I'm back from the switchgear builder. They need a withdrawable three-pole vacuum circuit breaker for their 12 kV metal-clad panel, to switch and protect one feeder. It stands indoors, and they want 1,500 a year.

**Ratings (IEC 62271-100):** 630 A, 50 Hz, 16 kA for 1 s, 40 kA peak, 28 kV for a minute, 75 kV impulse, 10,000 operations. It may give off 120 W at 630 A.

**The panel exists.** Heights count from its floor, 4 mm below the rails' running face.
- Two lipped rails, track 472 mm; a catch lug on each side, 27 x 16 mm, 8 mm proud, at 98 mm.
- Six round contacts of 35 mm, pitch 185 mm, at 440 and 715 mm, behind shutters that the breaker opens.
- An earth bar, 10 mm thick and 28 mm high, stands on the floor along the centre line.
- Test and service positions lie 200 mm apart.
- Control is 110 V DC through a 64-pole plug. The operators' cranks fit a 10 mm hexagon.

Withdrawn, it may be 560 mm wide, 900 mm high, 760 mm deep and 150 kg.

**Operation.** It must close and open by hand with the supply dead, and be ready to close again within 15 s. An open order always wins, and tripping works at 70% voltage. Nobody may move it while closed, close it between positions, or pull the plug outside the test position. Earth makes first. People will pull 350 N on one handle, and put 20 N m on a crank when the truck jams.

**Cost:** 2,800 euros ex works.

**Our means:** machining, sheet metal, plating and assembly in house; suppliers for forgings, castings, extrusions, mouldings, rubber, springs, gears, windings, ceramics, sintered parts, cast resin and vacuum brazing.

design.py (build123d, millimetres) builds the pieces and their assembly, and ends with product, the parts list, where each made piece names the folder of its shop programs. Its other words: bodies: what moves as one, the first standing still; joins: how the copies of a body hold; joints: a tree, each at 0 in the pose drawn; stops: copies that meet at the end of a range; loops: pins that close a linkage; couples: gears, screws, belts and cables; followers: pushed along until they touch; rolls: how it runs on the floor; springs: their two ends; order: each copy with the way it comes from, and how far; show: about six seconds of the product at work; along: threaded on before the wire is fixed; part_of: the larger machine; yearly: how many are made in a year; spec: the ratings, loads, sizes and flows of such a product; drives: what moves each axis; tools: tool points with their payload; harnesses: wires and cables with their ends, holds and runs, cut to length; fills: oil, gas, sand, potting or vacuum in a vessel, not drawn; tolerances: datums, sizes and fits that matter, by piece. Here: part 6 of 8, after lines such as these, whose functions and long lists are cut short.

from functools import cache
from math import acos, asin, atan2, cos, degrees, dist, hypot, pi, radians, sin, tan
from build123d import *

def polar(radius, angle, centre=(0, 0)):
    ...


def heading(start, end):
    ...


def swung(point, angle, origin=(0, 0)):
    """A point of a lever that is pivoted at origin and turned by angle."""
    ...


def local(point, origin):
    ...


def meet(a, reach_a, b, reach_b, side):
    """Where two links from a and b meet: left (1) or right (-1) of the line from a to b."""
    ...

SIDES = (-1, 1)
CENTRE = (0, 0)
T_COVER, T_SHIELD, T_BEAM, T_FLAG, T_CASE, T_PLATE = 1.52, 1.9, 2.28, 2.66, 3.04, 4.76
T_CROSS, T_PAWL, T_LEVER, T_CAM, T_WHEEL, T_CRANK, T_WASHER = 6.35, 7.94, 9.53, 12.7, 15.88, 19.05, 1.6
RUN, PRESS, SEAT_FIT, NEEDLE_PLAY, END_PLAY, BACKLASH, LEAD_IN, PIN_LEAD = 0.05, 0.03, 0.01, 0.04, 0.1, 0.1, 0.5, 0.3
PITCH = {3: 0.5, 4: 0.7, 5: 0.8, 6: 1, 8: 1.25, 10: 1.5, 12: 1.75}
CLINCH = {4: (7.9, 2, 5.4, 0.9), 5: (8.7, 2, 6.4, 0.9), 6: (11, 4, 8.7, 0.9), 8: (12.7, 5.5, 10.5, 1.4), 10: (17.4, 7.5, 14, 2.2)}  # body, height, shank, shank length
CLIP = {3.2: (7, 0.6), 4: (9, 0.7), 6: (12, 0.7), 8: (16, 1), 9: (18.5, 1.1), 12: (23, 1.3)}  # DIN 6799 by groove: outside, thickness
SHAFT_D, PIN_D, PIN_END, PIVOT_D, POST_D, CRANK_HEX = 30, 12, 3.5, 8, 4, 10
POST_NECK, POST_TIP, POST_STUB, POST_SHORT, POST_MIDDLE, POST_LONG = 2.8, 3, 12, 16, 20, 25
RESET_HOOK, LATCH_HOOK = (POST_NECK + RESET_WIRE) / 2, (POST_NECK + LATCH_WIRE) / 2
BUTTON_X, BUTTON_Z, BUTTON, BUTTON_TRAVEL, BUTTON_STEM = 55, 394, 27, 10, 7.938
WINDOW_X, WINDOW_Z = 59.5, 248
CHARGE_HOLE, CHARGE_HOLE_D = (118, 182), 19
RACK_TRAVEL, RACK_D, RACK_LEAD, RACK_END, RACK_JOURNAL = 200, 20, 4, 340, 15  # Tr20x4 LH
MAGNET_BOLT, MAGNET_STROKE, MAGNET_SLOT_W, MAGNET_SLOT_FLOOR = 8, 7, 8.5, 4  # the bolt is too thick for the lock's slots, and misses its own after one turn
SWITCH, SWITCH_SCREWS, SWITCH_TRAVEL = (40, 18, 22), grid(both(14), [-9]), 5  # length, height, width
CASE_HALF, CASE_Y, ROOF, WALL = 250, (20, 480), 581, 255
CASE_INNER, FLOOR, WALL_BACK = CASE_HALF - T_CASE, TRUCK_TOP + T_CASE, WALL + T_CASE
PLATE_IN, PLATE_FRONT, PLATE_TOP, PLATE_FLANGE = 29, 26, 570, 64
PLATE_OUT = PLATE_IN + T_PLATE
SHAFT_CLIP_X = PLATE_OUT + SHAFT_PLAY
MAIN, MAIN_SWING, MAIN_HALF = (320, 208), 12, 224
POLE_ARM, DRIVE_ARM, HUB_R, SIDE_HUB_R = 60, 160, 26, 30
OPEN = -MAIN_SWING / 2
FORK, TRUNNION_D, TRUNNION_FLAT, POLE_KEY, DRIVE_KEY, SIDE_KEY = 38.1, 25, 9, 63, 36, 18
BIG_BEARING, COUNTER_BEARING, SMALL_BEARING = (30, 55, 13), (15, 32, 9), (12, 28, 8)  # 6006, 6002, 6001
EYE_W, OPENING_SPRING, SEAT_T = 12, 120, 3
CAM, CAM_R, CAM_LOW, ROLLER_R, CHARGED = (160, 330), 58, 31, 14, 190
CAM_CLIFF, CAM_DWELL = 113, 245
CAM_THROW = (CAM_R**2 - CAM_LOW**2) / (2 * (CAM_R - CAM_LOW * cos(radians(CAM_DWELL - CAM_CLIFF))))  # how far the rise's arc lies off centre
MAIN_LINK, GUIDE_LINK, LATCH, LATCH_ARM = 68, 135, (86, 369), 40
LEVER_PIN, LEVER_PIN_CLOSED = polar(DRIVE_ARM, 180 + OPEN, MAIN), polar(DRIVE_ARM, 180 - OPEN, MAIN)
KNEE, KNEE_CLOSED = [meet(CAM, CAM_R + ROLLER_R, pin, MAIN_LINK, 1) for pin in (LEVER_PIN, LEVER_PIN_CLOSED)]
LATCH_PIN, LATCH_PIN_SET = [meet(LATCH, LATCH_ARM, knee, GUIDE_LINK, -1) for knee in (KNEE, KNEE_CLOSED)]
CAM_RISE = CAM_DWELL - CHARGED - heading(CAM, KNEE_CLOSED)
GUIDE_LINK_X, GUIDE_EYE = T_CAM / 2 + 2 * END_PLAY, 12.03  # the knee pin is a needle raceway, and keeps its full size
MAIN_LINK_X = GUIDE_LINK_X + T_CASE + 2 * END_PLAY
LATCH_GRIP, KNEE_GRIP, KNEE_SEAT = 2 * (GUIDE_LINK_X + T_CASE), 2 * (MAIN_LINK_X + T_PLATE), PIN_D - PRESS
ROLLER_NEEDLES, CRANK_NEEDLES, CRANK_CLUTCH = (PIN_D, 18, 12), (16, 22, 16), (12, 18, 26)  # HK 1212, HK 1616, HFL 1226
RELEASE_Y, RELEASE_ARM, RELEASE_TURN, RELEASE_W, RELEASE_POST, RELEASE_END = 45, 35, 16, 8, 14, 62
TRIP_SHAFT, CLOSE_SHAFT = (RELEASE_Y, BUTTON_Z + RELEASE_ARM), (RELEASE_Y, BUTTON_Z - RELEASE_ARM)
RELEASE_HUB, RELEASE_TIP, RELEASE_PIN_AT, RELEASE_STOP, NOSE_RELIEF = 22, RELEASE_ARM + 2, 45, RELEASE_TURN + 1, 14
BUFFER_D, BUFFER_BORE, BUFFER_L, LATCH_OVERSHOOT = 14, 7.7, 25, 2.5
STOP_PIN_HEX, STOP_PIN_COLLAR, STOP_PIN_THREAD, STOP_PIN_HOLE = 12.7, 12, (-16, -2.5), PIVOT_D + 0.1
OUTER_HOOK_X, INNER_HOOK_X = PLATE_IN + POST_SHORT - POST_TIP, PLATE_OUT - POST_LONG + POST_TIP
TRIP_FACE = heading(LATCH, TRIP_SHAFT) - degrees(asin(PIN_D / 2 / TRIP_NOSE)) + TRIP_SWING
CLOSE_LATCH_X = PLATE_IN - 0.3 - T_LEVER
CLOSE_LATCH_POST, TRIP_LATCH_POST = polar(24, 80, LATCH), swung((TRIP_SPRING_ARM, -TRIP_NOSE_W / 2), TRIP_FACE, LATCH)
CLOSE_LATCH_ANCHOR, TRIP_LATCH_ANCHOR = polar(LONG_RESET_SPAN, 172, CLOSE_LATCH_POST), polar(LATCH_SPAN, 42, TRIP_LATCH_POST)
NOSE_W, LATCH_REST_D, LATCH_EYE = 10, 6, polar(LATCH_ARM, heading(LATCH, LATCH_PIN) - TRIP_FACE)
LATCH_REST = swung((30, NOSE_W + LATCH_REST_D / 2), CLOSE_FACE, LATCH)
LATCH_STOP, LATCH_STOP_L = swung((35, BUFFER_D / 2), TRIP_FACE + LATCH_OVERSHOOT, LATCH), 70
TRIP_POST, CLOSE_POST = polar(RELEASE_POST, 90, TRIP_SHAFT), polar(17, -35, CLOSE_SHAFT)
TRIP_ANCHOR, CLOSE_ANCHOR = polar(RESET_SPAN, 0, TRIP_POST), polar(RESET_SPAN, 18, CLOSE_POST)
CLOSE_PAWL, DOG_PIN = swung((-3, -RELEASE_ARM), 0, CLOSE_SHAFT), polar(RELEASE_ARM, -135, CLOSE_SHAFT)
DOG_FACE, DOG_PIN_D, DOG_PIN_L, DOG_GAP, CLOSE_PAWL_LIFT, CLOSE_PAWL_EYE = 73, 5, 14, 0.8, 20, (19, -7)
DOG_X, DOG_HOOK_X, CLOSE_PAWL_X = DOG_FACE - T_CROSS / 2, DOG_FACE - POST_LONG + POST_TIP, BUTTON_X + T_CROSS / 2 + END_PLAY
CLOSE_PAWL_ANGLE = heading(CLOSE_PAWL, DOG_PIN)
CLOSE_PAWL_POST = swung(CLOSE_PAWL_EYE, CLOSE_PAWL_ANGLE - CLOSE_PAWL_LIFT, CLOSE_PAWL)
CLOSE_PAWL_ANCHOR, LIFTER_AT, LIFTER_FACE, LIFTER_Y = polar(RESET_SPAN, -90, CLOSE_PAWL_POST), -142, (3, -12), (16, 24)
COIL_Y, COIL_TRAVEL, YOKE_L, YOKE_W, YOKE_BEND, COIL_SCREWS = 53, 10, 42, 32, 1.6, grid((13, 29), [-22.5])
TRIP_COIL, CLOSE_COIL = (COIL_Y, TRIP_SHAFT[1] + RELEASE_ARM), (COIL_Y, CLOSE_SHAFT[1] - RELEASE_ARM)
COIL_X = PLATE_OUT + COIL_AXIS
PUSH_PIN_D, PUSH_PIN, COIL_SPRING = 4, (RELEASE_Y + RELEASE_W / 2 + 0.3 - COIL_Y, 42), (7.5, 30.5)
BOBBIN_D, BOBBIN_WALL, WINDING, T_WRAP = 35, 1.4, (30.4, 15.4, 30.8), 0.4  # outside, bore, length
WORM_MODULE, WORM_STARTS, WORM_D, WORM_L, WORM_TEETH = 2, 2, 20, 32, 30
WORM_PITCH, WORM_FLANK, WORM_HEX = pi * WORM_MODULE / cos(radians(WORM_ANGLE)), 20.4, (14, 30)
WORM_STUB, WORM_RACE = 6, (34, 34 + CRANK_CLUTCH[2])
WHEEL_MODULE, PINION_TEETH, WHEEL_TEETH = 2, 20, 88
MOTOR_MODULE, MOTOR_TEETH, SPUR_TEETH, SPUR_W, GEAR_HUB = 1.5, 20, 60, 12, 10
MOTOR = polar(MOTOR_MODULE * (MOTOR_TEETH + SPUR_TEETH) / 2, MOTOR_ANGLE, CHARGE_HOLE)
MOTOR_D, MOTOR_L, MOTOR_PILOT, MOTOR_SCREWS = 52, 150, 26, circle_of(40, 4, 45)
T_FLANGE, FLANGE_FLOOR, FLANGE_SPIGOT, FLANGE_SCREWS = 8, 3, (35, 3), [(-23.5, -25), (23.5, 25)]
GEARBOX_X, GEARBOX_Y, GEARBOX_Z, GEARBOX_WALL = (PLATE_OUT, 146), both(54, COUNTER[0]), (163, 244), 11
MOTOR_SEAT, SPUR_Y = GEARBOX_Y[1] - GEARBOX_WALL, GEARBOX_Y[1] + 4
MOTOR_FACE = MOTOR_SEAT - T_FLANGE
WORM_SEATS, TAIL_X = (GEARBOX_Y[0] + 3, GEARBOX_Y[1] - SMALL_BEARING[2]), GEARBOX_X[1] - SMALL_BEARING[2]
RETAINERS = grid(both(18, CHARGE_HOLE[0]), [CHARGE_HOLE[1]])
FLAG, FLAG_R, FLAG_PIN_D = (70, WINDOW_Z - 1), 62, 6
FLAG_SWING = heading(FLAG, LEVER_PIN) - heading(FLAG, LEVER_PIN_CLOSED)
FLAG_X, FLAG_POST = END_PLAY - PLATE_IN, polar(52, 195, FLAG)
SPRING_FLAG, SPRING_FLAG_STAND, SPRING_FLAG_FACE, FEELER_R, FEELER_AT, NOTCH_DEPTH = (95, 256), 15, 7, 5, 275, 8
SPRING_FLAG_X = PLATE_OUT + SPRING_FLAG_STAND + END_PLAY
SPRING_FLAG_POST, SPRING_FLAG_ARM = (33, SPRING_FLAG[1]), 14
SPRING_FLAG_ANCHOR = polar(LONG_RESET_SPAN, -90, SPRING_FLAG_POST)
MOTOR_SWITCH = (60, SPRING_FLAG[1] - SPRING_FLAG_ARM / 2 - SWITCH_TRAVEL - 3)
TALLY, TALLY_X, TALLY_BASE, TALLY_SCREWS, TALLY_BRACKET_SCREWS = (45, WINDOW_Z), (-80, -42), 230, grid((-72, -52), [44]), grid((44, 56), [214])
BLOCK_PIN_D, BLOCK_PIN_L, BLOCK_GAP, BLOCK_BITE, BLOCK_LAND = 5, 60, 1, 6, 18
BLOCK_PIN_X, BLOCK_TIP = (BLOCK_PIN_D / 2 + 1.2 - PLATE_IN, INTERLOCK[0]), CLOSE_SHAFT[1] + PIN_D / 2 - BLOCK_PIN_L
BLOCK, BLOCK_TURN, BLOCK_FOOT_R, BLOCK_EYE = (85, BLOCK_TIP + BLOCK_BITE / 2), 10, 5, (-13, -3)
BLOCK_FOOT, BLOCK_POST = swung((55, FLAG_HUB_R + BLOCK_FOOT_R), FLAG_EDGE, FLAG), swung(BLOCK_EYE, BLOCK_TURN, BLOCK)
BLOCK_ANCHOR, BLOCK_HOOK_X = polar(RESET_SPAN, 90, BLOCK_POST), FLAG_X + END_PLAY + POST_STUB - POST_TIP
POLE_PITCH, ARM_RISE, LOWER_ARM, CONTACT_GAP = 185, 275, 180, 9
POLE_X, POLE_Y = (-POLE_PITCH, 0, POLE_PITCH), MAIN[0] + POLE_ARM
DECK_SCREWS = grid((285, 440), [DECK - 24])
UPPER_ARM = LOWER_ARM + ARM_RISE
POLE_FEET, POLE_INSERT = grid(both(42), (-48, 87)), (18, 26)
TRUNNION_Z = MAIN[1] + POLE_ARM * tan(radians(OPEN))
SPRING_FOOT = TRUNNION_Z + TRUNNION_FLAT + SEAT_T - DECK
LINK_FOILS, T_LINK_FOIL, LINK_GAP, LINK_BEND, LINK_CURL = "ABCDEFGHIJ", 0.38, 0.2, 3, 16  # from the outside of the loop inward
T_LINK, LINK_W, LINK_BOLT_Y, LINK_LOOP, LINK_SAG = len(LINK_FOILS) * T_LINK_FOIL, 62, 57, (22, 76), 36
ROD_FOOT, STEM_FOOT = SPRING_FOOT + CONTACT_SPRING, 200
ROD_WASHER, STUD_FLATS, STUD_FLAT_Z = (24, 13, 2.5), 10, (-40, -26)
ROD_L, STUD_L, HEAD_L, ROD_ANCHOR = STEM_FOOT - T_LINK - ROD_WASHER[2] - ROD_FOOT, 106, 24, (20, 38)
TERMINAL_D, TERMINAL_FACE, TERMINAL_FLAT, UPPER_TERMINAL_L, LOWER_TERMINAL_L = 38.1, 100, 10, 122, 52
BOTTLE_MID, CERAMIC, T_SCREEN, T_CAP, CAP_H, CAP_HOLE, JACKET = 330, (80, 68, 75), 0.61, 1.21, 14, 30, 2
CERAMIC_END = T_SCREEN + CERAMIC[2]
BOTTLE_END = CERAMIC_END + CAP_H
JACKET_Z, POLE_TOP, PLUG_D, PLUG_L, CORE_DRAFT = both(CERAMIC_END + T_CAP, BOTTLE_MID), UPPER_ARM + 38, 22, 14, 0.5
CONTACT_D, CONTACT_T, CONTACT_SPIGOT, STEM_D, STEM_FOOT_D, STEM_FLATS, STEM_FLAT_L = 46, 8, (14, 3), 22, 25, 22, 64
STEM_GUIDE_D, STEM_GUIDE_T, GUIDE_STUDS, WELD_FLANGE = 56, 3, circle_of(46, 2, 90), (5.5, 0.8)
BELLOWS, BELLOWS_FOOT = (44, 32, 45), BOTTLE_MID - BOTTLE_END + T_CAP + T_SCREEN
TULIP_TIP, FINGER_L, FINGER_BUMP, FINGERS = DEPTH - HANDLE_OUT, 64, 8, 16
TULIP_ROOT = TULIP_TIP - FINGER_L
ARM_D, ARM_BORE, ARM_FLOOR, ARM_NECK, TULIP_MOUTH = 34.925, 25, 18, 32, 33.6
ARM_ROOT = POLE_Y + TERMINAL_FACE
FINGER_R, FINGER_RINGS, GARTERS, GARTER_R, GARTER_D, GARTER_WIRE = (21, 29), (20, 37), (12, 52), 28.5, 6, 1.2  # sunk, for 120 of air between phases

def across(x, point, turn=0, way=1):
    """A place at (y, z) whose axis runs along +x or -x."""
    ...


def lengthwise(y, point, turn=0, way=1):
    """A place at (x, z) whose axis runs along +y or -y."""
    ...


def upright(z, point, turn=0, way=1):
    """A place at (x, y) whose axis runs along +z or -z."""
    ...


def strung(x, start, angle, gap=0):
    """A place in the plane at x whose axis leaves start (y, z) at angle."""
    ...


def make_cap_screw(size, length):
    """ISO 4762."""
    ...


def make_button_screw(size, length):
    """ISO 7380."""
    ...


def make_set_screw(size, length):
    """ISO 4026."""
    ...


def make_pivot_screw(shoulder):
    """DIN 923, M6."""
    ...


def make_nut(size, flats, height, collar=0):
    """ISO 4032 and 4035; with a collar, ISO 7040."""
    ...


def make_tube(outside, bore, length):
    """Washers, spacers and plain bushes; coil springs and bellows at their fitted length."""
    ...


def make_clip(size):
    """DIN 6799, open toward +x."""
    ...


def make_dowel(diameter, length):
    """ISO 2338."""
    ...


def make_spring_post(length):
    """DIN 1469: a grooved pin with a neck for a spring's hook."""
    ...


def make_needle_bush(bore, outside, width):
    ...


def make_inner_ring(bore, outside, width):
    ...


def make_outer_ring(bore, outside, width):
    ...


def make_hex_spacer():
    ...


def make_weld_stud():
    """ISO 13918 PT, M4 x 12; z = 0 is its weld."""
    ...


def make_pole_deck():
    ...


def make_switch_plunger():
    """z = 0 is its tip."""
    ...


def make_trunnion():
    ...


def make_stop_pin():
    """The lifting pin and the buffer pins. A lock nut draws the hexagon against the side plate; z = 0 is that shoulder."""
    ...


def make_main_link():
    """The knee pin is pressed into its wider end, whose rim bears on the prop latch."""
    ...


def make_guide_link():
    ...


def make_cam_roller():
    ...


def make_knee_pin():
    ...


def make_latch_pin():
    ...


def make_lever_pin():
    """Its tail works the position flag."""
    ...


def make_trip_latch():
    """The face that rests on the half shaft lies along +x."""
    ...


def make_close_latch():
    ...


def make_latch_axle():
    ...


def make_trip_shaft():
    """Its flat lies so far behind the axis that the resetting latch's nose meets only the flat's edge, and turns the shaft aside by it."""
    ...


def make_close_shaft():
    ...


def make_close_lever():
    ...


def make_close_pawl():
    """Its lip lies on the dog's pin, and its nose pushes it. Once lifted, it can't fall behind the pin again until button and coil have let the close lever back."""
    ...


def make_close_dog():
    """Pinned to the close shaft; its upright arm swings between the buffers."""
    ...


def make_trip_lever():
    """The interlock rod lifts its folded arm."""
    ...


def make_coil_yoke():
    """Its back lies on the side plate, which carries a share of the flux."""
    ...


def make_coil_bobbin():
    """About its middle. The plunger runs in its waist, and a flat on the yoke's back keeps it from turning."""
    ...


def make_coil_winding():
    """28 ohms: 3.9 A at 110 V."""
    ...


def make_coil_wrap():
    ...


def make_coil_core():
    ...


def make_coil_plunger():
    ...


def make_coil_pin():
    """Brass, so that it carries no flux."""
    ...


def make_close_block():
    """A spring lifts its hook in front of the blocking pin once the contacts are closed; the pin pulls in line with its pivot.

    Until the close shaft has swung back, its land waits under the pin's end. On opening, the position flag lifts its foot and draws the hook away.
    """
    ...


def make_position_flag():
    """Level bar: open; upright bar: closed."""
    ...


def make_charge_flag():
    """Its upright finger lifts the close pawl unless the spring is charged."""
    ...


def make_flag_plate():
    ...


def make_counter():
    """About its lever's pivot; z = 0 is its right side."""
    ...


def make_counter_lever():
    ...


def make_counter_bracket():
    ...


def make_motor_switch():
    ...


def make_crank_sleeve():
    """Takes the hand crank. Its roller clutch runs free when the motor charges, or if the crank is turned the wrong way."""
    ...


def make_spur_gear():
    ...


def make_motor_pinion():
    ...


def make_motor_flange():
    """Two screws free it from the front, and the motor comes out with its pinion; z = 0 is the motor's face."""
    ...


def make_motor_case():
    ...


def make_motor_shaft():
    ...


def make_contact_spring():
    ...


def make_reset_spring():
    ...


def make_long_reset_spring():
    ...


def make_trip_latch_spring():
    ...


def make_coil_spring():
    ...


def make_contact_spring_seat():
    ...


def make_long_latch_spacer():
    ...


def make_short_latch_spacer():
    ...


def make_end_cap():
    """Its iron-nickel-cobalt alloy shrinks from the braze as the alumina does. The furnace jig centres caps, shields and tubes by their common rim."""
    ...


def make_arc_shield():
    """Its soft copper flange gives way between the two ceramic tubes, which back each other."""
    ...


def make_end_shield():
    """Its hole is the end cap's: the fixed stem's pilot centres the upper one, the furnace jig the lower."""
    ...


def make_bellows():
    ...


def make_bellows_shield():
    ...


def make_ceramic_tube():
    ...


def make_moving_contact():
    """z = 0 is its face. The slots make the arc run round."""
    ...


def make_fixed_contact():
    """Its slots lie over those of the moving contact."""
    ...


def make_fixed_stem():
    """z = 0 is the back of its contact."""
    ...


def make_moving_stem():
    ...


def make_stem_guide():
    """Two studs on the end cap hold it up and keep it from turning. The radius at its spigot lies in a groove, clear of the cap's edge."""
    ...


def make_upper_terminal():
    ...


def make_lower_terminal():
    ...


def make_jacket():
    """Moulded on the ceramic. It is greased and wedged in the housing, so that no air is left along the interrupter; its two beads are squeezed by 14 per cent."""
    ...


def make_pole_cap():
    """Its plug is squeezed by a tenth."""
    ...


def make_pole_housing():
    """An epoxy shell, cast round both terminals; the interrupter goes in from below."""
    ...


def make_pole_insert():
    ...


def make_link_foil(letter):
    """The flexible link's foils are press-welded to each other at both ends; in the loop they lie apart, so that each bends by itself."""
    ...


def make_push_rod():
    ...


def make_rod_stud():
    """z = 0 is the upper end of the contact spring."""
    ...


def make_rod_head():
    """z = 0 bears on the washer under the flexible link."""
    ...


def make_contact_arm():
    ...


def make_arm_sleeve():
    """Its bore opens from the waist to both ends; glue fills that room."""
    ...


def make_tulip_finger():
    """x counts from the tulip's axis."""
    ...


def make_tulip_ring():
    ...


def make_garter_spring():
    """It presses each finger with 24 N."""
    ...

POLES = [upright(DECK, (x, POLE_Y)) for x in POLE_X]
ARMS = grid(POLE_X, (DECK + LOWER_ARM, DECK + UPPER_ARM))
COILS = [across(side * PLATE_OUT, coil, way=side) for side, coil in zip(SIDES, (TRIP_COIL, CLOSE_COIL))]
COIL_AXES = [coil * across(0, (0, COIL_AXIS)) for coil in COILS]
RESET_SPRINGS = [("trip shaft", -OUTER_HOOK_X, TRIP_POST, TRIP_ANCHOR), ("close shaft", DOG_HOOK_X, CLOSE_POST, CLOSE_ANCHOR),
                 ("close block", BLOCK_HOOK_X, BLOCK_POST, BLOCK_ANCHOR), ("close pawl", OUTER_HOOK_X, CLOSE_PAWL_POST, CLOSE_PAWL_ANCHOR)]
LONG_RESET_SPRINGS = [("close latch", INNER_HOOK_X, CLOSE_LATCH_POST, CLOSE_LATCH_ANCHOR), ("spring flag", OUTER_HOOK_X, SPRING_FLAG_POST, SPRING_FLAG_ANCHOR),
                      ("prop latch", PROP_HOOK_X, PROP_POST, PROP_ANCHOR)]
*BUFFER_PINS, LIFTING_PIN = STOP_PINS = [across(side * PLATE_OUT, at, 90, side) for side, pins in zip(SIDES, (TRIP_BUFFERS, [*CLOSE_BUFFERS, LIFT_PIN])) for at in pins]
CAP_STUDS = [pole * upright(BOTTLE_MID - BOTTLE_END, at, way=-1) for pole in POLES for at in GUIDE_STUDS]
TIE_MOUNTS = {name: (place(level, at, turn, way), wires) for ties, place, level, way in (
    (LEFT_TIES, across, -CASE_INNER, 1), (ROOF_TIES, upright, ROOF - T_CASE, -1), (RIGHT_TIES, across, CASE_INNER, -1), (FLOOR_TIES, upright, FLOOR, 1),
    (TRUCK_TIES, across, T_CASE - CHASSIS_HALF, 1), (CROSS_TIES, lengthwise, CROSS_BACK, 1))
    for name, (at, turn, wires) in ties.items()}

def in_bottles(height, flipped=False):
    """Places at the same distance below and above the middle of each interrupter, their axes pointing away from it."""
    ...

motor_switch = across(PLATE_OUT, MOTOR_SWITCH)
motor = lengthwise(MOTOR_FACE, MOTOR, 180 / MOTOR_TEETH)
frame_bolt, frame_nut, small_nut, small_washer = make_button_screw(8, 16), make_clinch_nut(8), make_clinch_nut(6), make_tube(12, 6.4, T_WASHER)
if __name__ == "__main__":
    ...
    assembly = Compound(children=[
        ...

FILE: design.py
        lengthwise(0, CHARGE_HOLE) * make_crank_sleeve(),  # Crank sleeve-1
        lengthwise(WORM_RACE[0], CHARGE_HOLE) * make_needle_bush(*CRANK_CLUTCH),  # Crank clutch-1
        lengthwise(WORM_HEX[0] - END_PLAY, CHARGE_HOLE, -90, -1) * make_clip(4),  # Crank sleeve clip-1
        *[lengthwise(y, CHARGE_HOLE) * make_outer_ring(*SMALL_BEARING) for y in WORM_SEATS],  # Worm bearing outer
        *[lengthwise(y, CHARGE_HOLE) * make_inner_ring(*SMALL_BEARING) for y in WORM_SEATS],  # Worm bearing inner
        *[lengthwise(GEARBOX_Y[1], at) * make_tube(12, 4.3, 1) for at in RETAINERS],  # Retaining washer
        *[lengthwise(GEARBOX_Y[1] + 1, at) * make_button_screw(4, 6) for at in RETAINERS],  # Retaining screw
        lengthwise(SPUR_Y, CHARGE_HOLE) * make_spur_gear(),  # Spur gear-1
        upright(CHARGE_HOLE[1] - 12, (CHARGE_HOLE[0], SPUR_Y + SPUR_W + GEAR_HUB / 2)) * make_dowel(4, 24),  # Spur gear pin-1
        lengthwise(MOTOR_FACE, MOTOR) * make_motor_case(),  # Motor case-1
        motor * make_motor_shaft(),  # Motor shaft-1
        motor * upright(SPUR_Y + SPUR_W - MOTOR_FACE, CENTRE, way=-1) * make_motor_pinion(),  # Motor pinion-1
        motor * across(PIN_D / 2 + 7, (0, SPUR_Y - MOTOR_FACE - GEAR_HUB / 2)) * make_set_screw(5, 8),  # Pinion set screw-1
        lengthwise(MOTOR_FACE, MOTOR) * make_motor_flange(),  # Motor flange-1
        *[lengthwise(MOTOR_FACE + FLANGE_FLOOR, swung(at, 0, MOTOR)) * make_cap_screw(5, 10) for at in MOTOR_SCREWS],  # Motor screw
        *[lengthwise(MOTOR_FACE, swung(at, 0, MOTOR), way=-1) * make_cap_screw(5, 16) for at in FLANGE_SCREWS],  # Motor flange screw

        *[across(x, LEVER_PIN, heading(LEVER_PIN, KNEE)) * make_main_link() for x in (-MAIN_LINK_X - T_PLATE, MAIN_LINK_X)],  # Main link
        *[across(x, LATCH_PIN, heading(LATCH_PIN, KNEE)) * make_guide_link() for x in (-GUIDE_LINK_X - T_CASE, GUIDE_LINK_X)],  # Guide link
        across(-T_CAM / 2, KNEE) * make_cam_roller(),  # Cam roller-1
        across(-ROLLER_NEEDLES[2] / 2, KNEE) * make_needle_bush(*ROLLER_NEEDLES),  # Roller needle bush-1
        across(0, LEVER_PIN) * make_lever_pin(),  # Lever pin-1
        across(0, KNEE) * make_knee_pin(),  # Knee pin-1
        across(0, LATCH_PIN) * make_latch_pin(),  # Latch pin-1
        *[across(side * (grip / 2 + END_PLAY), at, way=side) * make_clip(9)
          for side in SIDES for grip, at in ((KNEE_GRIP, LEVER_PIN), (KNEE_GRIP, KNEE), (LATCH_GRIP, LATCH_PIN))],  # Link clip
        across(0, LATCH) * make_latch_axle(),  # Latch axle-1
        across(0, LATCH, TRIP_FACE) * make_trip_latch(),  # Trip latch-1
        across(CLOSE_LATCH_X, LATCH) * make_close_latch(),  # Close latch-1
        across(END_PLAY - PLATE_IN, LATCH) * make_long_latch_spacer(),  # Long latch spacer-1
        across(GUIDE_LINK_X, LATCH) * make_short_latch_spacer(),  # Short latch spacer-1
        across(PLATE_OUT, LATCH_REST, way=-1) * make_dowel(LATCH_REST_D, 14),  # Latch rest-1
        across(-LATCH_STOP_L / 2, LATCH_STOP) * make_dowel(PIVOT_D, LATCH_STOP_L),  # Latch stop-1
        across(0, TRIP_SHAFT, RELEASE_PIN_AT) * make_trip_shaft(),  # Trip shaft-1
        across(0, CLOSE_SHAFT) * make_close_shaft(),  # Close shaft-1
        *[across(side * SHAFT_CLIP_X, at, -90, side) * make_clip(9) for at in (LATCH, TRIP_SHAFT, CLOSE_SHAFT) for side in SIDES],  # Shaft clip
        *[across(BUTTON_X + side * (T_CROSS / 2 + 2 * END_PLAY), CLOSE_SHAFT, 0, side) * make_clip(9) for side in SIDES],  # Shaft clip
        *[upright(BLOCK_TIP, (x, RELEASE_Y)) * make_dowel(BLOCK_PIN_D, BLOCK_PIN_L) for x in BLOCK_PIN_X],  # Blocking pin
        across(FLAG_X, BLOCK, BLOCK_TURN) * make_close_block(),  # Close block-1
        across(-PLATE_IN, BLOCK) * make_pivot_screw(5),  # Close block pivot-1
        across(-PLATE_OUT, BLOCK, way=-1) * make_nut(6, 10, 3),  # Close block nut-1
        across(BLOCK_HOOK_X + POST_TIP - POST_STUB, BLOCK_POST) * make_spring_post(POST_STUB),  # Close block post-1
        across(BLOCK_HOOK_X + POST_TIP - POST_SHORT, BLOCK_ANCHOR) * make_spring_post(POST_SHORT),  # Anchor post-1
        across(-BUTTON_X, TRIP_SHAFT) * make_trip_lever(),  # Trip lever-1
        across(BUTTON_X, CLOSE_SHAFT) * make_close_lever(),  # Close lever-1
        across(CLOSE_PAWL_X, CLOSE_PAWL, CLOSE_PAWL_ANGLE - CLOSE_PAWL_LIFT) * make_close_pawl(),  # Close pawl-1
        across(CLOSE_PAWL_X - END_PLAY, CLOSE_PAWL) * make_pivot_screw(8),  # Pawl pivot-2
        across(DOG_X, CLOSE_SHAFT) * make_close_dog(),  # Close dog-1
        across(DOG_FACE, DOG_PIN, way=-1) * make_dowel(DOG_PIN_D, DOG_PIN_L),  # Close dog pin-1
        *[strung(x, at, angle, -10) * make_dowel(3, 20) for x, at, angle in ((-BUTTON_X, TRIP_SHAFT, RELEASE_PIN_AT), (DOG_X, CLOSE_SHAFT, 0))],  # Release lever pin
        *[at * make_stop_pin() for at in BUFFER_PINS],  # Buffer pin
        *[at * upright(-T_PLATE, CENTRE, way=-1) * make_nut(8, 13, 6.8, 2.4) for at in STOP_PINS],  # Stop pin nut
        *[at * make_tube(BUFFER_D, BUFFER_BORE, BUFFER_L) for at in [pin * Pos(Z=STOP_PIN_COLLAR) for pin in BUFFER_PINS] + [across(-BUFFER_L / 2, LATCH_STOP)]],  # Buffer
        across(POST_TIP - POST_MIDDLE - OUTER_HOOK_X, TRIP_POST) * make_spring_post(POST_MIDDLE),  # Release post-1
        *[across(x - way * (POST_LONG - POST_TIP), at, way=way) * make_spring_post(POST_LONG)
          for x, at, way in ((DOG_HOOK_X, CLOSE_POST, -1), (OUTER_HOOK_X, CLOSE_PAWL_POST, -1), (DOG_HOOK_X, CLOSE_ANCHOR, 1))],  # Close post
        *[across(side * PLATE_IN, at, way=side) * make_spring_post(POST_SHORT) for side, at in ((-1, TRIP_ANCHOR), (1, CLOSE_PAWL_ANCHOR), (1, SPRING_FLAG_ANCHOR))],  # Outer post
        *[across(side * PLATE_OUT, at, way=-side) * make_spring_post(POST_LONG) for side, at in zip(SIDES, (TRIP_LATCH_ANCHOR, CLOSE_LATCH_ANCHOR))],  # Inner post
        *[across(x + POST_SHORT - POST_TIP, at, way=-1) * make_spring_post(POST_SHORT)
          for x, at in ((-INNER_HOOK_X, TRIP_LATCH_POST), (INNER_HOOK_X, CLOSE_LATCH_POST), (OUTER_HOOK_X, SPRING_FLAG_POST))],  # Lever post
        *[strung(x, post, heading(post, anchor), -RESET_HOOK) * Rot(Z=90) * make_reset_spring() for _, x, post, anchor in RESET_SPRINGS],  # Reset spring
        *[strung(x, post, heading(post, anchor), -RESET_HOOK) * Rot(Z=90) * make_long_reset_spring() for _, x, post, anchor in LONG_RESET_SPRINGS],  # Long reset spring
        strung(-INNER_HOOK_X, TRIP_LATCH_POST, heading(TRIP_LATCH_POST, TRIP_LATCH_ANCHOR), -LATCH_HOOK) * Rot(Z=90) * make_trip_latch_spring(),  # Trip latch spring-1
        *[at * make_coil_yoke() for at in COILS],  # Coil yoke
        *[at * Pos(Z=YOKE_L / 2) * make_coil_bobbin() for at in COIL_AXES],  # Coil bobbin
        *[at * Pos(Z=(YOKE_L - WINDING[2]) / 2) * make_coil_winding() for at in COIL_AXES],  # Coil winding
        *[at * Pos(Z=(YOKE_L - WINDING[2]) / 2) * make_coil_wrap() for at in COIL_AXES],  # Coil wrap
        *[at * make_coil_core() for at in COIL_AXES],  # Coil core
        *[at * make_coil_plunger() for at in COIL_AXES],  # Coil plunger
        *[at * make_coil_pin() for at in COIL_AXES],  # Coil pin
        *[at * Pos(Z=COIL_SPRING[0]) * make_coil_spring() for at in COIL_AXES],  # Coil spring
        *[at * Pos(Z=-CLIP[3.2][1]) * make_clip(3.2) for at in COIL_AXES],  # Coil clip
        *[coil * Pos(*at, T_CASE) * make_button_screw(4, 8) for coil in COILS for at in COIL_SCREWS],  # Coil screw

        across(FLAG_X, FLAG, FLAG_SWING / 2) * make_position_flag(),  # Position flag-1
        across(TALLY_X[1] + 0.3, FLAG_POST) * make_dowel(POST_D, 16),  # Counter pin-1
        across(SPRING_FLAG_X, SPRING_FLAG) * make_charge_flag(),  # Charge flag-1
        lengthwise(SPRING_FLAG_FACE, (WINDOW_X, WINDOW_Z + 5), way=-1) * make_flag_plate(),  # Flag plate-1
        across(PLATE_OUT, SPRING_FLAG) * make_hex_spacer(),  # Flag spacer-1
        *[across(x - END_PLAY, at) * make_pivot_screw(3) for x, at in ((FLAG_X, FLAG), (SPRING_FLAG_X, SPRING_FLAG))],  # Flag pivot
        *[across(x, at, way=-1) * make_nut(6, 10, 3) for x, at in ((-PLATE_OUT, FLAG), (PLATE_IN, SPRING_FLAG))],  # Flag nut
        motor_switch * make_motor_switch(),  # Motor switch-1
        upright(SPRING_FLAG[1] - SPRING_FLAG_ARM / 2, (PLATE_OUT + SPRING_FLAG_STAND + T_FLAG / 2, MOTOR_SWITCH[0])) * make_switch_plunger(),  # Motor switch plunger-1
        *[motor_switch * Pos(*at, SWITCH[2]) * make_tube(9, 4.3, 0.8) for at in SWITCH_SCREWS],  # Motor switch washer
        *[motor_switch * Pos(*at, SWITCH[2] + 0.8) * make_cap_screw(4, 30) for at in SWITCH_SCREWS],  # Motor switch screw
        across(TALLY_X[1], TALLY) * make_counter(),  # Counter-1
        across(TALLY_X[1], TALLY, heading(TALLY, FLAG_POST) - degrees(asin(POST_D / dist(TALLY, FLAG_POST)))) * make_counter_lever(),  # Counter lever-1
        Pos() * make_counter_bracket(),  # Counter bracket-1
        *[upright(TALLY_BASE - T_SHIELD, at, way=-1) * make_button_screw(4, 8) for at in TALLY_SCREWS],  # Counter screw
        *[across(-PLATE_OUT - T_SHIELD, at, way=-1) * make_button_screw(4, 6) for at in TALLY_BRACKET_SCREWS],  # Counter bracket screw

        Pos() * make_pole_deck(),  # Pole deck-1
        *[across(side * CASE_HALF, at, way=side) * frame_bolt for side in SIDES for at in DECK_SCREWS],  # Deck bolt
        *[across(side * (CASE_INNER - T_PLATE), at, way=-side) * frame_nut for side in SIDES for at in DECK_SCREWS],  # Deck nut
        *[pole * make_pole_housing() for pole in POLES],  # Pole housing
        *[pole * Pos(*at) * make_pole_insert() for pole in POLES for at in POLE_FEET],  # Pole insert
        *[pole * upright(-T_PLATE, at, way=-1) * make_cap_screw(10, 20) for pole in POLES for at in POLE_FEET],  # Pole bolt
        *[at * make_ceramic_tube() for at in in_bottles(T_SCREEN)],  # Ceramic tube
        *[at * make_arc_shield() for at in in_bottles(0)],  # Arc shield
        *[at * make_end_cap() for at in in_bottles(CERAMIC_END)],  # End cap
        *[at * make_end_shield() for at in in_bottles(BOTTLE_END - T_CAP, flipped=True)],  # End shield
        *[at * make_moving_contact() for at in in_bottles(CONTACT_GAP / 2)[:3]],  # Moving contact
        *[at * make_fixed_contact() for at in in_bottles(CONTACT_GAP / 2)[3:]],  # Fixed contact
        *[pole * Pos(Z=BOTTLE_MID + CONTACT_GAP / 2 + CONTACT_T) * make_fixed_stem() for pole in POLES],  # Fixed stem
        *[pole * Pos(Z=STEM_FOOT) * make_moving_stem() for pole in POLES],  # Moving stem
        *[pole * Pos(Z=BELLOWS_FOOT) * make_bellows() for pole in POLES],  # Bellows
        *[pole * Pos(Z=BELLOWS_FOOT + BELLOWS[2]) * make_bellows_shield() for pole in POLES],  # Bellows shield

        *[pole * Pos(Z=BOTTLE_MID - BOTTLE_END) * make_stem_guide() for pole in POLES],  # Stem guide
        *[at * make_weld_stud() for at in CAP_STUDS],  # Stem guide stud
        *[at * Pos(Z=STEM_GUIDE_T) * make_tube(9, 4.3, 0.8) for at in CAP_STUDS],  # Stem guide washer
        *[at * Pos(Z=STEM_GUIDE_T + 0.8) * make_nut(4, 7, 3.2, 1.8) for at in CAP_STUDS],  # Stem guide nut
        *[pole * make_jacket() for pole in POLES],  # Jacket
        *[pole * Pos(Z=POLE_TOP) * make_pole_cap() for pole in POLES],  # Pole cap
        *[lengthwise(ARM_ROOT, at) * make_lower_terminal() for at in ARMS[::2]],  # Lower terminal
        *[lengthwise(ARM_ROOT, at) * make_upper_terminal() for at in ARMS[1::2]],  # Upper terminal
        *[pole * Pos(Z=UPPER_ARM + 7) * make_tube(20, 10.5, 2) for pole in POLES],  # Terminal washer
        *[pole * Pos(Z=UPPER_ARM + 9) * make_cap_screw(10, 40) for pole in POLES],  # Terminal screw
        *[pole * make_link_foil("A") for pole in POLES],  # Link foil A
        *[pole * make_link_foil("B") for pole in POLES],  # Link foil B
        *[pole * make_link_foil("C") for pole in POLES],  # Link foil C
        *[pole * make_link_foil("D") for pole in POLES],  # Link foil D
        *[pole * make_link_foil("E") for pole in POLES],  # Link foil E
        *[pole * make_link_foil("F") for pole in POLES],  # Link foil F
        *[pole * make_link_foil("G") for pole in POLES],  # Link foil G
        *[pole * make_link_foil("H") for pole in POLES],  # Link foil H
        *[pole * make_link_foil("I") for pole in POLES],  # Link foil I
        *[pole * make_link_foil("J") for pole in POLES],  # Link foil J
        *[pole * upright(LOWER_ARM - TERMINAL_FLAT - T_LINK, (0, LINK_BOLT_Y), way=-1) * make_tube(20, 10.5, 2) for pole in POLES],  # Link washer
        *[pole * upright(LOWER_ARM - TERMINAL_FLAT - T_LINK - 2, (0, LINK_BOLT_Y), way=-1) * make_button_screw(10, 20) for pole in POLES],  # Link bolt
        *[pole * Pos(Z=ROD_FOOT) * make_push_rod() for pole in POLES],  # Push rod
        *[pole * Pos(Z=ROD_FOOT) * make_rod_stud() for pole in POLES],  # Rod stud
        *[pole * Pos(Z=ROD_FOOT + ROD_L) * make_rod_head() for pole in POLES],  # Rod head
        *[pole * Pos(Z=ROD_FOOT + ROD_L) * make_tube(*ROD_WASHER) for pole in POLES],  # Rod washer
        *[pole * Pos(Z=SPRING_FOOT) * make_contact_spring() for pole in POLES],  # Contact spring
        *[pole * Pos(Z=SPRING_FOOT - SEAT_T) * make_contact_spring_seat() for pole in POLES],  # Contact spring seat
        *[pole * upright(ROD_FOOT + SEAT_T, CENTRE, way=-1) * make_contact_spring_seat() for pole in POLES],  # Contact spring seat
        *[across(x, (POLE_Y, TRUNNION_Z)) * make_trunnion() for x in POLE_X],  # Trunnion
        *[upright(TRUNNION_Z - TRUNNION_FLAT, (x, POLE_Y), way=-1) * make_nut(12, 18, 10.8, 3.6) for x in POLE_X],  # Rod nut

        *[lengthwise(ARM_ROOT, at) * make_contact_arm() for at in ARMS],  # Contact arm
        *[lengthwise(ARM_ROOT + ARM_FLOOR, at) * make_tube(24, 13, 2.5) for at in ARMS],  # Arm washer
        *[lengthwise(ARM_ROOT + ARM_FLOOR + 2.5, at) * make_cap_screw(12, 40) for at in ARMS],  # Arm bolt
        *[lengthwise(ARM_ROOT, at) * make_arm_sleeve() for at in ARMS],  # Arm sleeve
        *[lengthwise(TULIP_ROOT, at, 360 * k / FINGERS) * Rot(X=90) * make_tulip_finger() for k in range(FINGERS) for at in ARMS],  # Tulip finger
        *[lengthwise(TULIP_ROOT + run, at) * make_tulip_ring() for run in FINGER_RINGS for at in ARMS],  # Tulip ring
        *[lengthwise(TULIP_ROOT + run, at, 180 / FINGERS) * make_garter_spring() for run in GARTERS for at in ARMS],  # Garter spring
    ])


# ---------------------------------------------------------------- product

RIGHT, LEFT, REAR, FRONT, UP, DOWN = [1, 0, 0], [-1, 0, 0], [0, 1, 0], [0, -1, 0], [0, 0, 1], [0, 0, -1]
GREY, ZINC, BLACK, SILVER, EPOXY = "#b4bec4 paint", "zinc steel", "blackened steel", "silver", "#7a2f1e plastic"
DC01, S235, C45, ALLOY, CASED, FREE_CUT = "steel DC01", "mild steel S235", "steel C45", "alloy steel 42CrMo4", "case-hardening steel 16MnCr5", "free-cutting steel 11SMnPb30"
BRONZE, STAINLESS = "bronze CuSn12", "stainless steel 304L"
PHASES = (1, 2, 3)
SOLENOIDS = [(1, "trip coil", -COIL_X, TRIP_COIL[1]), (2, "close coil", COIL_X, CLOSE_COIL[1])]
CHARGE_RATIOS = (WHEEL_TEETH / PINION_TEETH, WORM_TEETH / WORM_STARTS, SPUR_TEETH / MOTOR_TEETH)
RACK_TURNS, UNBLOCKED = 360 * RACK_TRAVEL / RACK_LEAD, {"blocking magnet": MAGNET_STROKE}


def one(*names):
    return [f"{name}-1" for name in names]


def some(name, *numbers):
    return [f"{name}-{number}" for number in numbers]


def run(name, last, first=1):
    return some(name, *range(first, last + 1))


def made(material, finish, *names, **more):
    return {name: {"folder": name.lower().replace(" ", "_"), "material": material, "finish": finish, **more} for name in names}


def bought(article, *names, **more):
    return {name: {"bought": article, **more} for name in names}


def plated(article, *names):
    return bought(article, *names, finish=ZINC)


def locked(article, *names, finish=ZINC, **more):
    """Each operation shakes the breaker: a screw without a conical washer or a lock nut has a nylon patch to DIN 267-28, which grips dry and doesn't attack PC or ABS."""
    return bought(f"{article} with nylon patch", *names, finish=finish, **more)


def steel(article, *names, **more):
    return bought(article, *names, material="steel", finish=ZINC, **more)


def thread(size, start, end, at=CENTRE, male=False, pitch=None):
    return {"male": male, "d": size, "pitch": pitch or PITCH[size], "from": [*at, start], "to": [*at, end]}


def unit(article, fixed, grams, finish, moving, moving_grams, threads=(), material="steel", moving_threads=()):
    return {**bought(article, fixed, material=material, finish=finish, grams=grams, threads=list(threads)),
            **steel(article, moving, grams=moving_grams, threads=list(moving_threads))}


def joined(kind, host, copies):
    return [[copy, host, kind] for copy in copies]


def paired(kind, copies, hosts):
    return [[copy, host, kind] for copy, host in zip(copies, hosts, strict=True)]


def joint(kind, name, at, axis, span=None, on="breaker", **more):
    return {"name": name, "type": kind, "on": on, "moves": name, "at": list(at), "axis": axis, **({"range": list(span)} if span else {}), **more}


def pivot(name, x, point, span=None, on="breaker", **more):
    return joint("hinge", name, (x, *point), RIGHT, span, on, **more)


def follower(name, toward, *copies):
    return {"joint": name, "between": list(copies), "toward": toward}


def stop(name, at, *copies):
    return {"joint": name, "at": at, "between": list(copies)}


def spring(copy, body, start, other, end):
    return {"copy": copy, "from": [body, list(start)], "to": [other, list(end)]}


def hooked(copy, body, x, post, anchor, hook):
    way = heading(post, anchor)
    return spring(copy, body, (x, *polar(-hook, way, post)), "breaker", (x, *polar(hook, way, anchor)))


def put(copies, way=None, travel=None, **more):
    return {"put": [copies] if isinstance(copies, str) else copies, **({"from": way, "travel": travel} if way else {}), **more}


def slanted(angle):
    return [0, *polar(1, angle)]


def group(name, *steps):
    return {"group": name, "steps": list(steps)}


def shaft_turn(cam, latch):
    """Where the toggle puts the main shaft, with the cam turned on from its charged position and the trip latch swung."""
    throw = CAM_THROW if cam < CAM_RISE else 0
    track, eye = polar(throw, CAM_DWELL - CHARGED - cam, CAM), swung(local(LATCH_PIN, LATCH), latch, LATCH)
    knee = meet(eye, GUIDE_LINK, track, CAM_R - throw + ROLLER_R + 0.8 * bool(latch), -1)
    return min(max(heading(meet(MAIN, DRIVE_ARM, knee, MAIN_LINK, 1), MAIN) - OPEN, 0), MAIN_SWING)


def scene(seconds, cam, latch, moves):
    return {"move": {"charging gear": CHARGED, "cam shaft": cam, "trip latch": latch, "main shaft": shaft_turn(cam, latch), **moves}, "seconds": seconds, "steady": True}


def racked(share):
    return {"racking screw": share * RACK_TURNS, "roll": share * RACK_TRAVEL}


def bearing(name, number):
    return [f"{name} outer-{number}", f"{name} inner-{number}"]


def housing_steps(housing, number, way):
    return [put(housing, way, 30), put(run("Housing screw", 4 * number, 4 * number - 3), way, 30), put(bearing("Shaft bearing", number), way, 30)]


def mount_steps(ties, way=None, **path):
    numbers = [list(TIE_MOUNTS).index(name) + 1 for name in ties]
    return [put(some(name, *numbers), way, 15, **path) for name in ("Tie mount", "Tie mount screw")]


def solenoid_steps(k, way):
    return [
        group(f"bobbin {k}", put(f"Coil bobbin-{k}"), put(f"Coil winding-{k}", in_place="wound"), put(f"Coil wrap-{k}", in_place="wound")),
        group(f"plunger {k}", put(f"Coil plunger-{k}"), put(f"Coil pin-{k}", FRONT, 30), put(f"Coil spring-{k}", FRONT, 40)),
        group(f"solenoid {k}", put(f"Coil yoke-{k}"), put(f"@bobbin {k}", way, 40), put(f"Coil core-{k}", REAR, 50), put(f"@plunger {k}", REAR, 55),
              put(f"Coil clip-{k}", [0, 0, -way[0]], 25)),
    ]


def link_foils(k):
    return [f"Link foil {letter}-{k}" for letter in LINK_FOILS]


def cast_in(k):
    return [f"Upper terminal-{k}", f"Lower terminal-{k}", *run("Pole insert", 4 * k, 4 * k - 3)]


def pole_steps(k):
    upper, pair = k + 3, (2 * k - 1, 2 * k)
    return [
        group(f"bottle top {k}", put(f"End cap-{upper}"), put(f"Fixed stem-{k}", UP, 110), put(f"End shield-{upper}", DOWN, 110), put(f"Fixed contact-{k}", DOWN, 20)),
        group(f"bottle {k}", put(f"End cap-{k}"), put(some("Stem guide stud", *pair), DOWN, 20),
              put(f"End shield-{k}", UP, 40), put(f"Bellows-{k}", UP, 40), put(f"Bellows shield-{k}", UP, 40),
              put(f"Moving stem-{k}", DOWN, 100), put(f"Moving contact-{k}", UP, 20), put(f"Ceramic tube-{k}", UP, 100), put(f"Arc shield-{k}", UP, 50),
              put(f"Arc shield-{upper}", UP, 20), put(f"Ceramic tube-{upper}", UP, 50), put(f"@bottle top {k}", UP, 100),
              put(f"Jacket-{k}", UP, 220), put(f"Stem guide-{k}", DOWN, 80), *[put(some(f"Stem guide {name}", *pair), DOWN, 20) for name in ("washer", "nut")]),
        group(f"link bolt {k}", put(f"Link bolt-{k}"), put(f"Link washer-{k}", UP, 30)),
        group(f"flexible link {k}", put(link_foils(k)[0]), *[put(foil, RIGHT, 70) for foil in link_foils(k)[1:]],
              put(f"@link bolt {k}", path=[[0, 0, -18.5], [50, 0, 0]])),
        group(f"push rod {k}", put(some("Rod stud", k) + some("Rod head", k)), put(f"Push rod-{k}", FRONT, 60), put(f"Rod washer-{k}", UP, 30)),
        # The push rod is tightened on the bench, against a spanner on the moving stem; the link's bolt is tightened last, after the terminal screw.
        group(f"interrupter {k}", put(f"@bottle {k}"), put(f"@flexible link {k}", DOWN, 40), put(f"@push rod {k}", DOWN, 100)),
        group(f"pole {k}", put(cast_in(k)), put(f"Pole housing-{k}", UP, 500), put(f"@interrupter {k}", DOWN, 460), put(f"Terminal washer-{k}", UP, 80),
              put(f"Terminal screw-{k}", UP, 80), put(f"Pole cap-{k}", UP, 30)),
    ]


def pole_joins(k):
    upper = k + 3
    brazed = [(f"{a}-{n}", f"{b}-{n}") for n in (k, upper) for a, b in (("End cap", "Ceramic tube"), ("Arc shield", "Ceramic tube"), ("End shield", "End cap"))]
    brazed += [(f"{a}-{k}", f"{b}-{k}") for a, b in (("Fixed contact", "Fixed stem"), ("Moving contact", "Moving stem"), ("Bellows shield", "Moving stem"))]
    brazed += [(f"Arc shield-{k}", f"Arc shield-{upper}"), (f"Fixed stem-{k}", f"End cap-{upper}")]
    return [*[[*pair, "braze"] for pair in brazed], *[[f"Pole housing-{k}", copy, "overmould"] for copy in cast_in(k)], [f"Pole cap-{k}", f"Pole housing-{k}", "press"],
            *[[f"Jacket-{k}", f"{name}-{n}", "overmould"] for n in (k, upper) for name in ("Ceramic tube", "Arc shield", "End cap")], [f"Bellows-{k}", f"End shield-{k}", "weld"],
            *paired("weld", link_foils(k)[1:], link_foils(k)[:-1]),
            *joined("weld", f"End cap-{k}", run("Stem guide stud", 2 * k, 2 * k - 1)),
            *[[f"Push rod-{k}", f"{name}-{k}", "overmould"] for name in ("Rod stud", "Rod head")]]


PIECES = {
    **made(DC01, GREY, "Cover", "Shield", "Left handle", "Right handle"),
    **made(DC01, ZINC, "Case shell", "Case back", "Socket hood", "Chassis", "Rear cross plate", "Interlock bracket", "Counter bracket", "Auxiliary link", "Charge flag",
           "Coil yoke", "Stirrup", "Lock link"),
    **made(DC01, "white paint", "Position flag"),
    **made("galvanised steel DX51D", ZINC, "Truck plate"),
    **made(S235, ZINC, "Cover bracket", "Pole deck", "Web", "Left side plate", "Right side plate", "Hold down", "Shutter ramp",
           "Cam rail", "Plug rail", "Left lock bar", "Right lock bar", "Lock rocker", "Lock stop", "Close block", "Lacing bar", "Trip lever", "Close lever", "Close dog",
           "Closing spring seat"),
    **made("structural steel S355", ZINC, "Front cross plate", "Cross rib", "Front beam", "Beam doubler", "Beam plate", "Rod cheek", "Keeper", "Racking lock", "Bridge"),
    **made(C45, ZINC, "Wheel", "Wheel axle", "Guide rod", "Interlock rod", "Pole lever", "Drive lever", "Side lever", "Spring crank", "Clutch disc", "Guide bush", "Guide link",
           "Spring rod", "Spring sleeve", "Trunnion", "Plug rod"),
    **made(C45, BLACK, "Racking screw", "Countershaft", "Charging gear", "Spur gear", "Motor pinion"),
    **made(ALLOY, BLACK, "Main shaft", "Cam shaft", "Crank pin", "Spring anchor", "Worm shaft", "Charging pinion", "Latch axle", "Lever pin", "Knee pin", "Latch pin",
           "Crank sleeve", "Main link"),
    **made(CASED, BLACK, "Cam", "Stop cam", "Cam roller", "Trip latch", "Close latch", "Trip shaft", "Close shaft", "Clutch pawl", "Holding pawl", "Ratchet",
           "Close pawl", "Prop latch"),
    **made(FREE_CUT, ZINC, "Bearing housing", "Plate post", "Shaft ring", "Long latch spacer", "Short latch spacer",
           "Stop cone", "Main shaft spacer", "Countershaft spacer", "Racking lock axle", "Opening spring cap", "Contact spring seat", "Pawl spring seat", "Button stem",
           "Coil core", "Coil plunger", "Floating housing", "Jaw spacer"),
    **made(BRONZE, "bronze", "Racking nut", "Thrust block", "Gear sleeve", "Worm wheel", "Long cam spacer", "Short cam spacer"),
    **made("aluminium 6063-T6", GREY, "Left beam end", "Right beam end"),
    **made("aluminium 6061-T6", "aluminium", "Motor flange"),
    **made("aluminium A356", "aluminium", "Gear housing"),
    **made("spring steel", BLACK, "Closing spring", "Opening spring", "Contact spring", "Reset spring", "Long reset spring", "Trip latch spring",
           "Pawl spring", "Button spring", "Lock spring", "Interlock spring", "Coil spring", "Stirrup spring", "Jaw spring"),
    **made("PC-ABS V0", "#aab2b6 plastic", "Bezel"),
    **made("PC-ABS V0", "#c03a38 plastic", "Open button", folder="button"),
    **made("PC-ABS V0", "#16181e plastic", "Close button", folder="button"),
    **made("PET", "#2a58ad plastic", "Fascia foil"),
    **made("PET", "#b4c0d0 plastic", "Rating plate"),
    **made("PET", "#c4d6e0 plastic", "Test label"),
    **made("PET", "white plastic", "Flag plate"),
    **made("PC", "clear", "Window pane"),
    **made("FR4", "green plastic", "Control board"),
    **made("cast epoxy", EPOXY, "Pole housing", "Push rod"),
    **made("PC V0", EPOXY, "Arm sleeve"),
    **made("PA6-GF30 V0", "black plastic", "Coil bobbin"),
    **made("PA6 V0", "black plastic", "Stem guide"),
    **made("copper winding", "copper", "Coil winding"),
    **made("insulation winding", "#d8b23a plastic", "Coil wrap"),
    **made("silicone", "grey rubber", "Jacket", "Pole cap"),
    **made("ceramic Al2O3", "white ceramic", "Ceramic tube"),
    **made("nickel alloy Kovar", "nickel", "End cap"),
    **made(STAINLESS, "stainless steel", "End shield", "Bellows shield", "Tulip ring"),
    **made("stainless steel 316L", "stainless steel", "Bellows"),
    **made("copper-chromium contact", "copper", "Moving contact", "Fixed contact"),
    **made("copper OFHC", "copper", "Arc shield"),
    **made("copper OFHC", SILVER, "Fixed stem"),
    **made("copper OFHC", SILVER, "Moving stem", threads=[thread(12, 0, 21)]),
    **made("copper ETP", SILVER, "Upper terminal", "Lower terminal", "Contact arm", "Tulip finger"),
    **made("copper ETP", "tin", "Left earth jaw", "Right earth jaw"),
    **made("copper ETP", SILVER, *[f"Link foil {letter}" for letter in LINK_FOILS]),
    **made("brass C360", "brass", "Pole insert", "Coil pin"),
    **made(C45, ZINC, "Rod head", threads=[thread(12, HEAD_L, 4, male=True)]),
    **made(C45, ZINC, "Rod stud", threads=[thread(12, -STUD_L, 20 - STUD_L, male=True)]),
    **made(C45, ZINC, "Lifting pin", "Buffer pin", folder="stop_pin", threads=[thread(8, *STOP_PIN_THREAD, male=True)]),

    **locked("ISO4762 M4x30", "Motor switch screw"),
    **locked("ISO4762 M5x10", "Housing screw", "Motor screw"),
    **locked("ISO4762 M5x16", "Motor flange screw"),
    **plated("ISO4762 M6x12", "Shield screw", "Truck plate screw"),
    **plated("ISO4762 M6x16", "Beam end screw"),
    **locked("ISO4762 M6x16", "Cover screw", "Racking nut bolt"),
    **plated("ISO4762 M6x20", "Gear housing screw"),
    **locked("ISO4762 M6x25", "Thrust block bolt"),
    **plated("ISO4762 M6x55", "Jaw bolt"),
    **plated("ISO4762 M8x16", "Cam shaft screw", "Bush screw"),
    **locked("ISO4762 M8x16", "Case bolt"),
    **plated("ISO4017 M10x16", "Axle screw"),
    **locked("ISO4762 M10x20", "Pole bolt"),
    **plated("ISO7380 M10x20", "Link bolt"),
    **locked("ISO4762 M10x20", "Guide rod screw"),
    **plated("ISO4762 M10x35", "Stop screw"),
    **locked("ISO4762 M10x35", "Cone screw"),
    **plated("ISO4762 M10x40", "Terminal screw"),
    **plated("ISO4762 M12x40", "Arm bolt"),
    **locked("ISO7380 M3x6", "Tie mount screw"),
    **locked("ISO7380 M4x6", "Counter bracket screw", "Retaining screw", "Magnet screw"),
    **locked("ISO7380 M4x8", "Interlock bracket screw", "Counter screw", "Coil screw", "Lacing bar screw"),
    **locked("ISO7380 M4x10", "Position switch screw", "Auxiliary switch screw"),
    **locked("ISO7380 M4x10", "Socket screw", finish=BLACK),
    **locked("ISO7380 M5x8", "Bracket screw", "Hood screw", "Rail screw"),
    **plated("ISO7380 M6x12", "Ramp screw"),
    **locked("ISO7380 M6x12", "Case back screw", "Prop tie screw"),
    **plated("ISO7380 M6x20", "Earth stud"),
    **plated("ISO7380 M8x16", "Earth screw"),
    **locked("ISO7380 M8x16", "Web bolt", "Bridge bolt", "Plate foot bolt", "Plate wall bolt", "Post screw", "Deck bolt"),
    **bought("ISO7045 M3x8", "Bezel screw", finish=BLACK),
    **locked("ISO7045 M3x8", "Insert screw", "Board screw"),
    **locked("ISO4026 M5x8", "Pinion set screw"),
    **locked("ISO4026 M6x10", "Pole lever set screw"),
    **locked("ISO4026 M8x8", "Collar set screw"),
    **bought("ISO10511 M3", "Bezel nut"),
    **bought("ISO10511 M4", "Stem guide nut"),
    **bought("ISO4035 M6", "Flag nut", "Close block nut"),
    **bought("ISO4032 M6", "Earth stud nut"),
    **bought("ISO7040 M6", "Earth lug nut", "Jaw nut"),
    **bought("ISO7040 M8", "Stop pin nut"),
    **bought("ISO4032 M10", "Stop nut"),
    **bought("ISO7040 M10", "Opening rod nut"),
    **bought("ISO7040 M12", "Rod nut"),
    **bought("ISO7089 M4", "Motor switch washer", "Stem guide washer"),
    **bought("ISO7089 M6", "Lock link washer"),
    **bought("ISO7089 M8", "Post washer"),
    **bought("CLINCH M4", "Socket nut"),
    **bought("CLINCH M5", "Hood nut", "Rail nut"),
    **bought("CLINCH M6", "Case back nut", "Cover nut", "Shield nut", "Truck plate nut", "Lock bar nut"),
    **bought("STANDOFF M3x12", "Board standoff"),
    **bought("RIVET 3x3.8", "Handle rivet"),
    **bought("DIN6799 3.2", "Coil clip"),
    **bought("DIN6799 4", "Crank sleeve clip"),
    **bought("DIN6799 6", "Button clip", "Clutch pawl clip"),
    **bought("DIN6799 8", "Interlock clip", "Stirrup clip", "Racking lock clip"),
    **bought("DIN6799 9", "Link clip", "Shaft clip", "Countershaft clip"),
    **bought("DIN6799 12", "Wheel clip", "Spring eye clip"),
    **bought("ISO2338 3x10", "Socket stud"),
    **bought("BEARING 6006", "Shaft bearing outer", "Shaft bearing inner"),
    **bought("BEARING 6002", "Countershaft bearing outer", "Countershaft bearing inner"),
    **bought("BEARING 6001", "Worm bearing outer", "Worm bearing inner", "Tail bearing outer", "Tail bearing inner"),
    **steel("self-clinching nut M8, knurled shank", "Case nut", "Earth nut", "Web nut", "Bridge nut", "Plate foot nut", "Plate wall nut", "Deck nut",
            threads=[thread(8, CLINCH[8][1], -CLINCH[8][3])]),
    **steel("self-clinching nut M10, knurled shank", "Stop clinch nut", threads=[thread(10, CLINCH[10][1], -CLINCH[10][3])]),
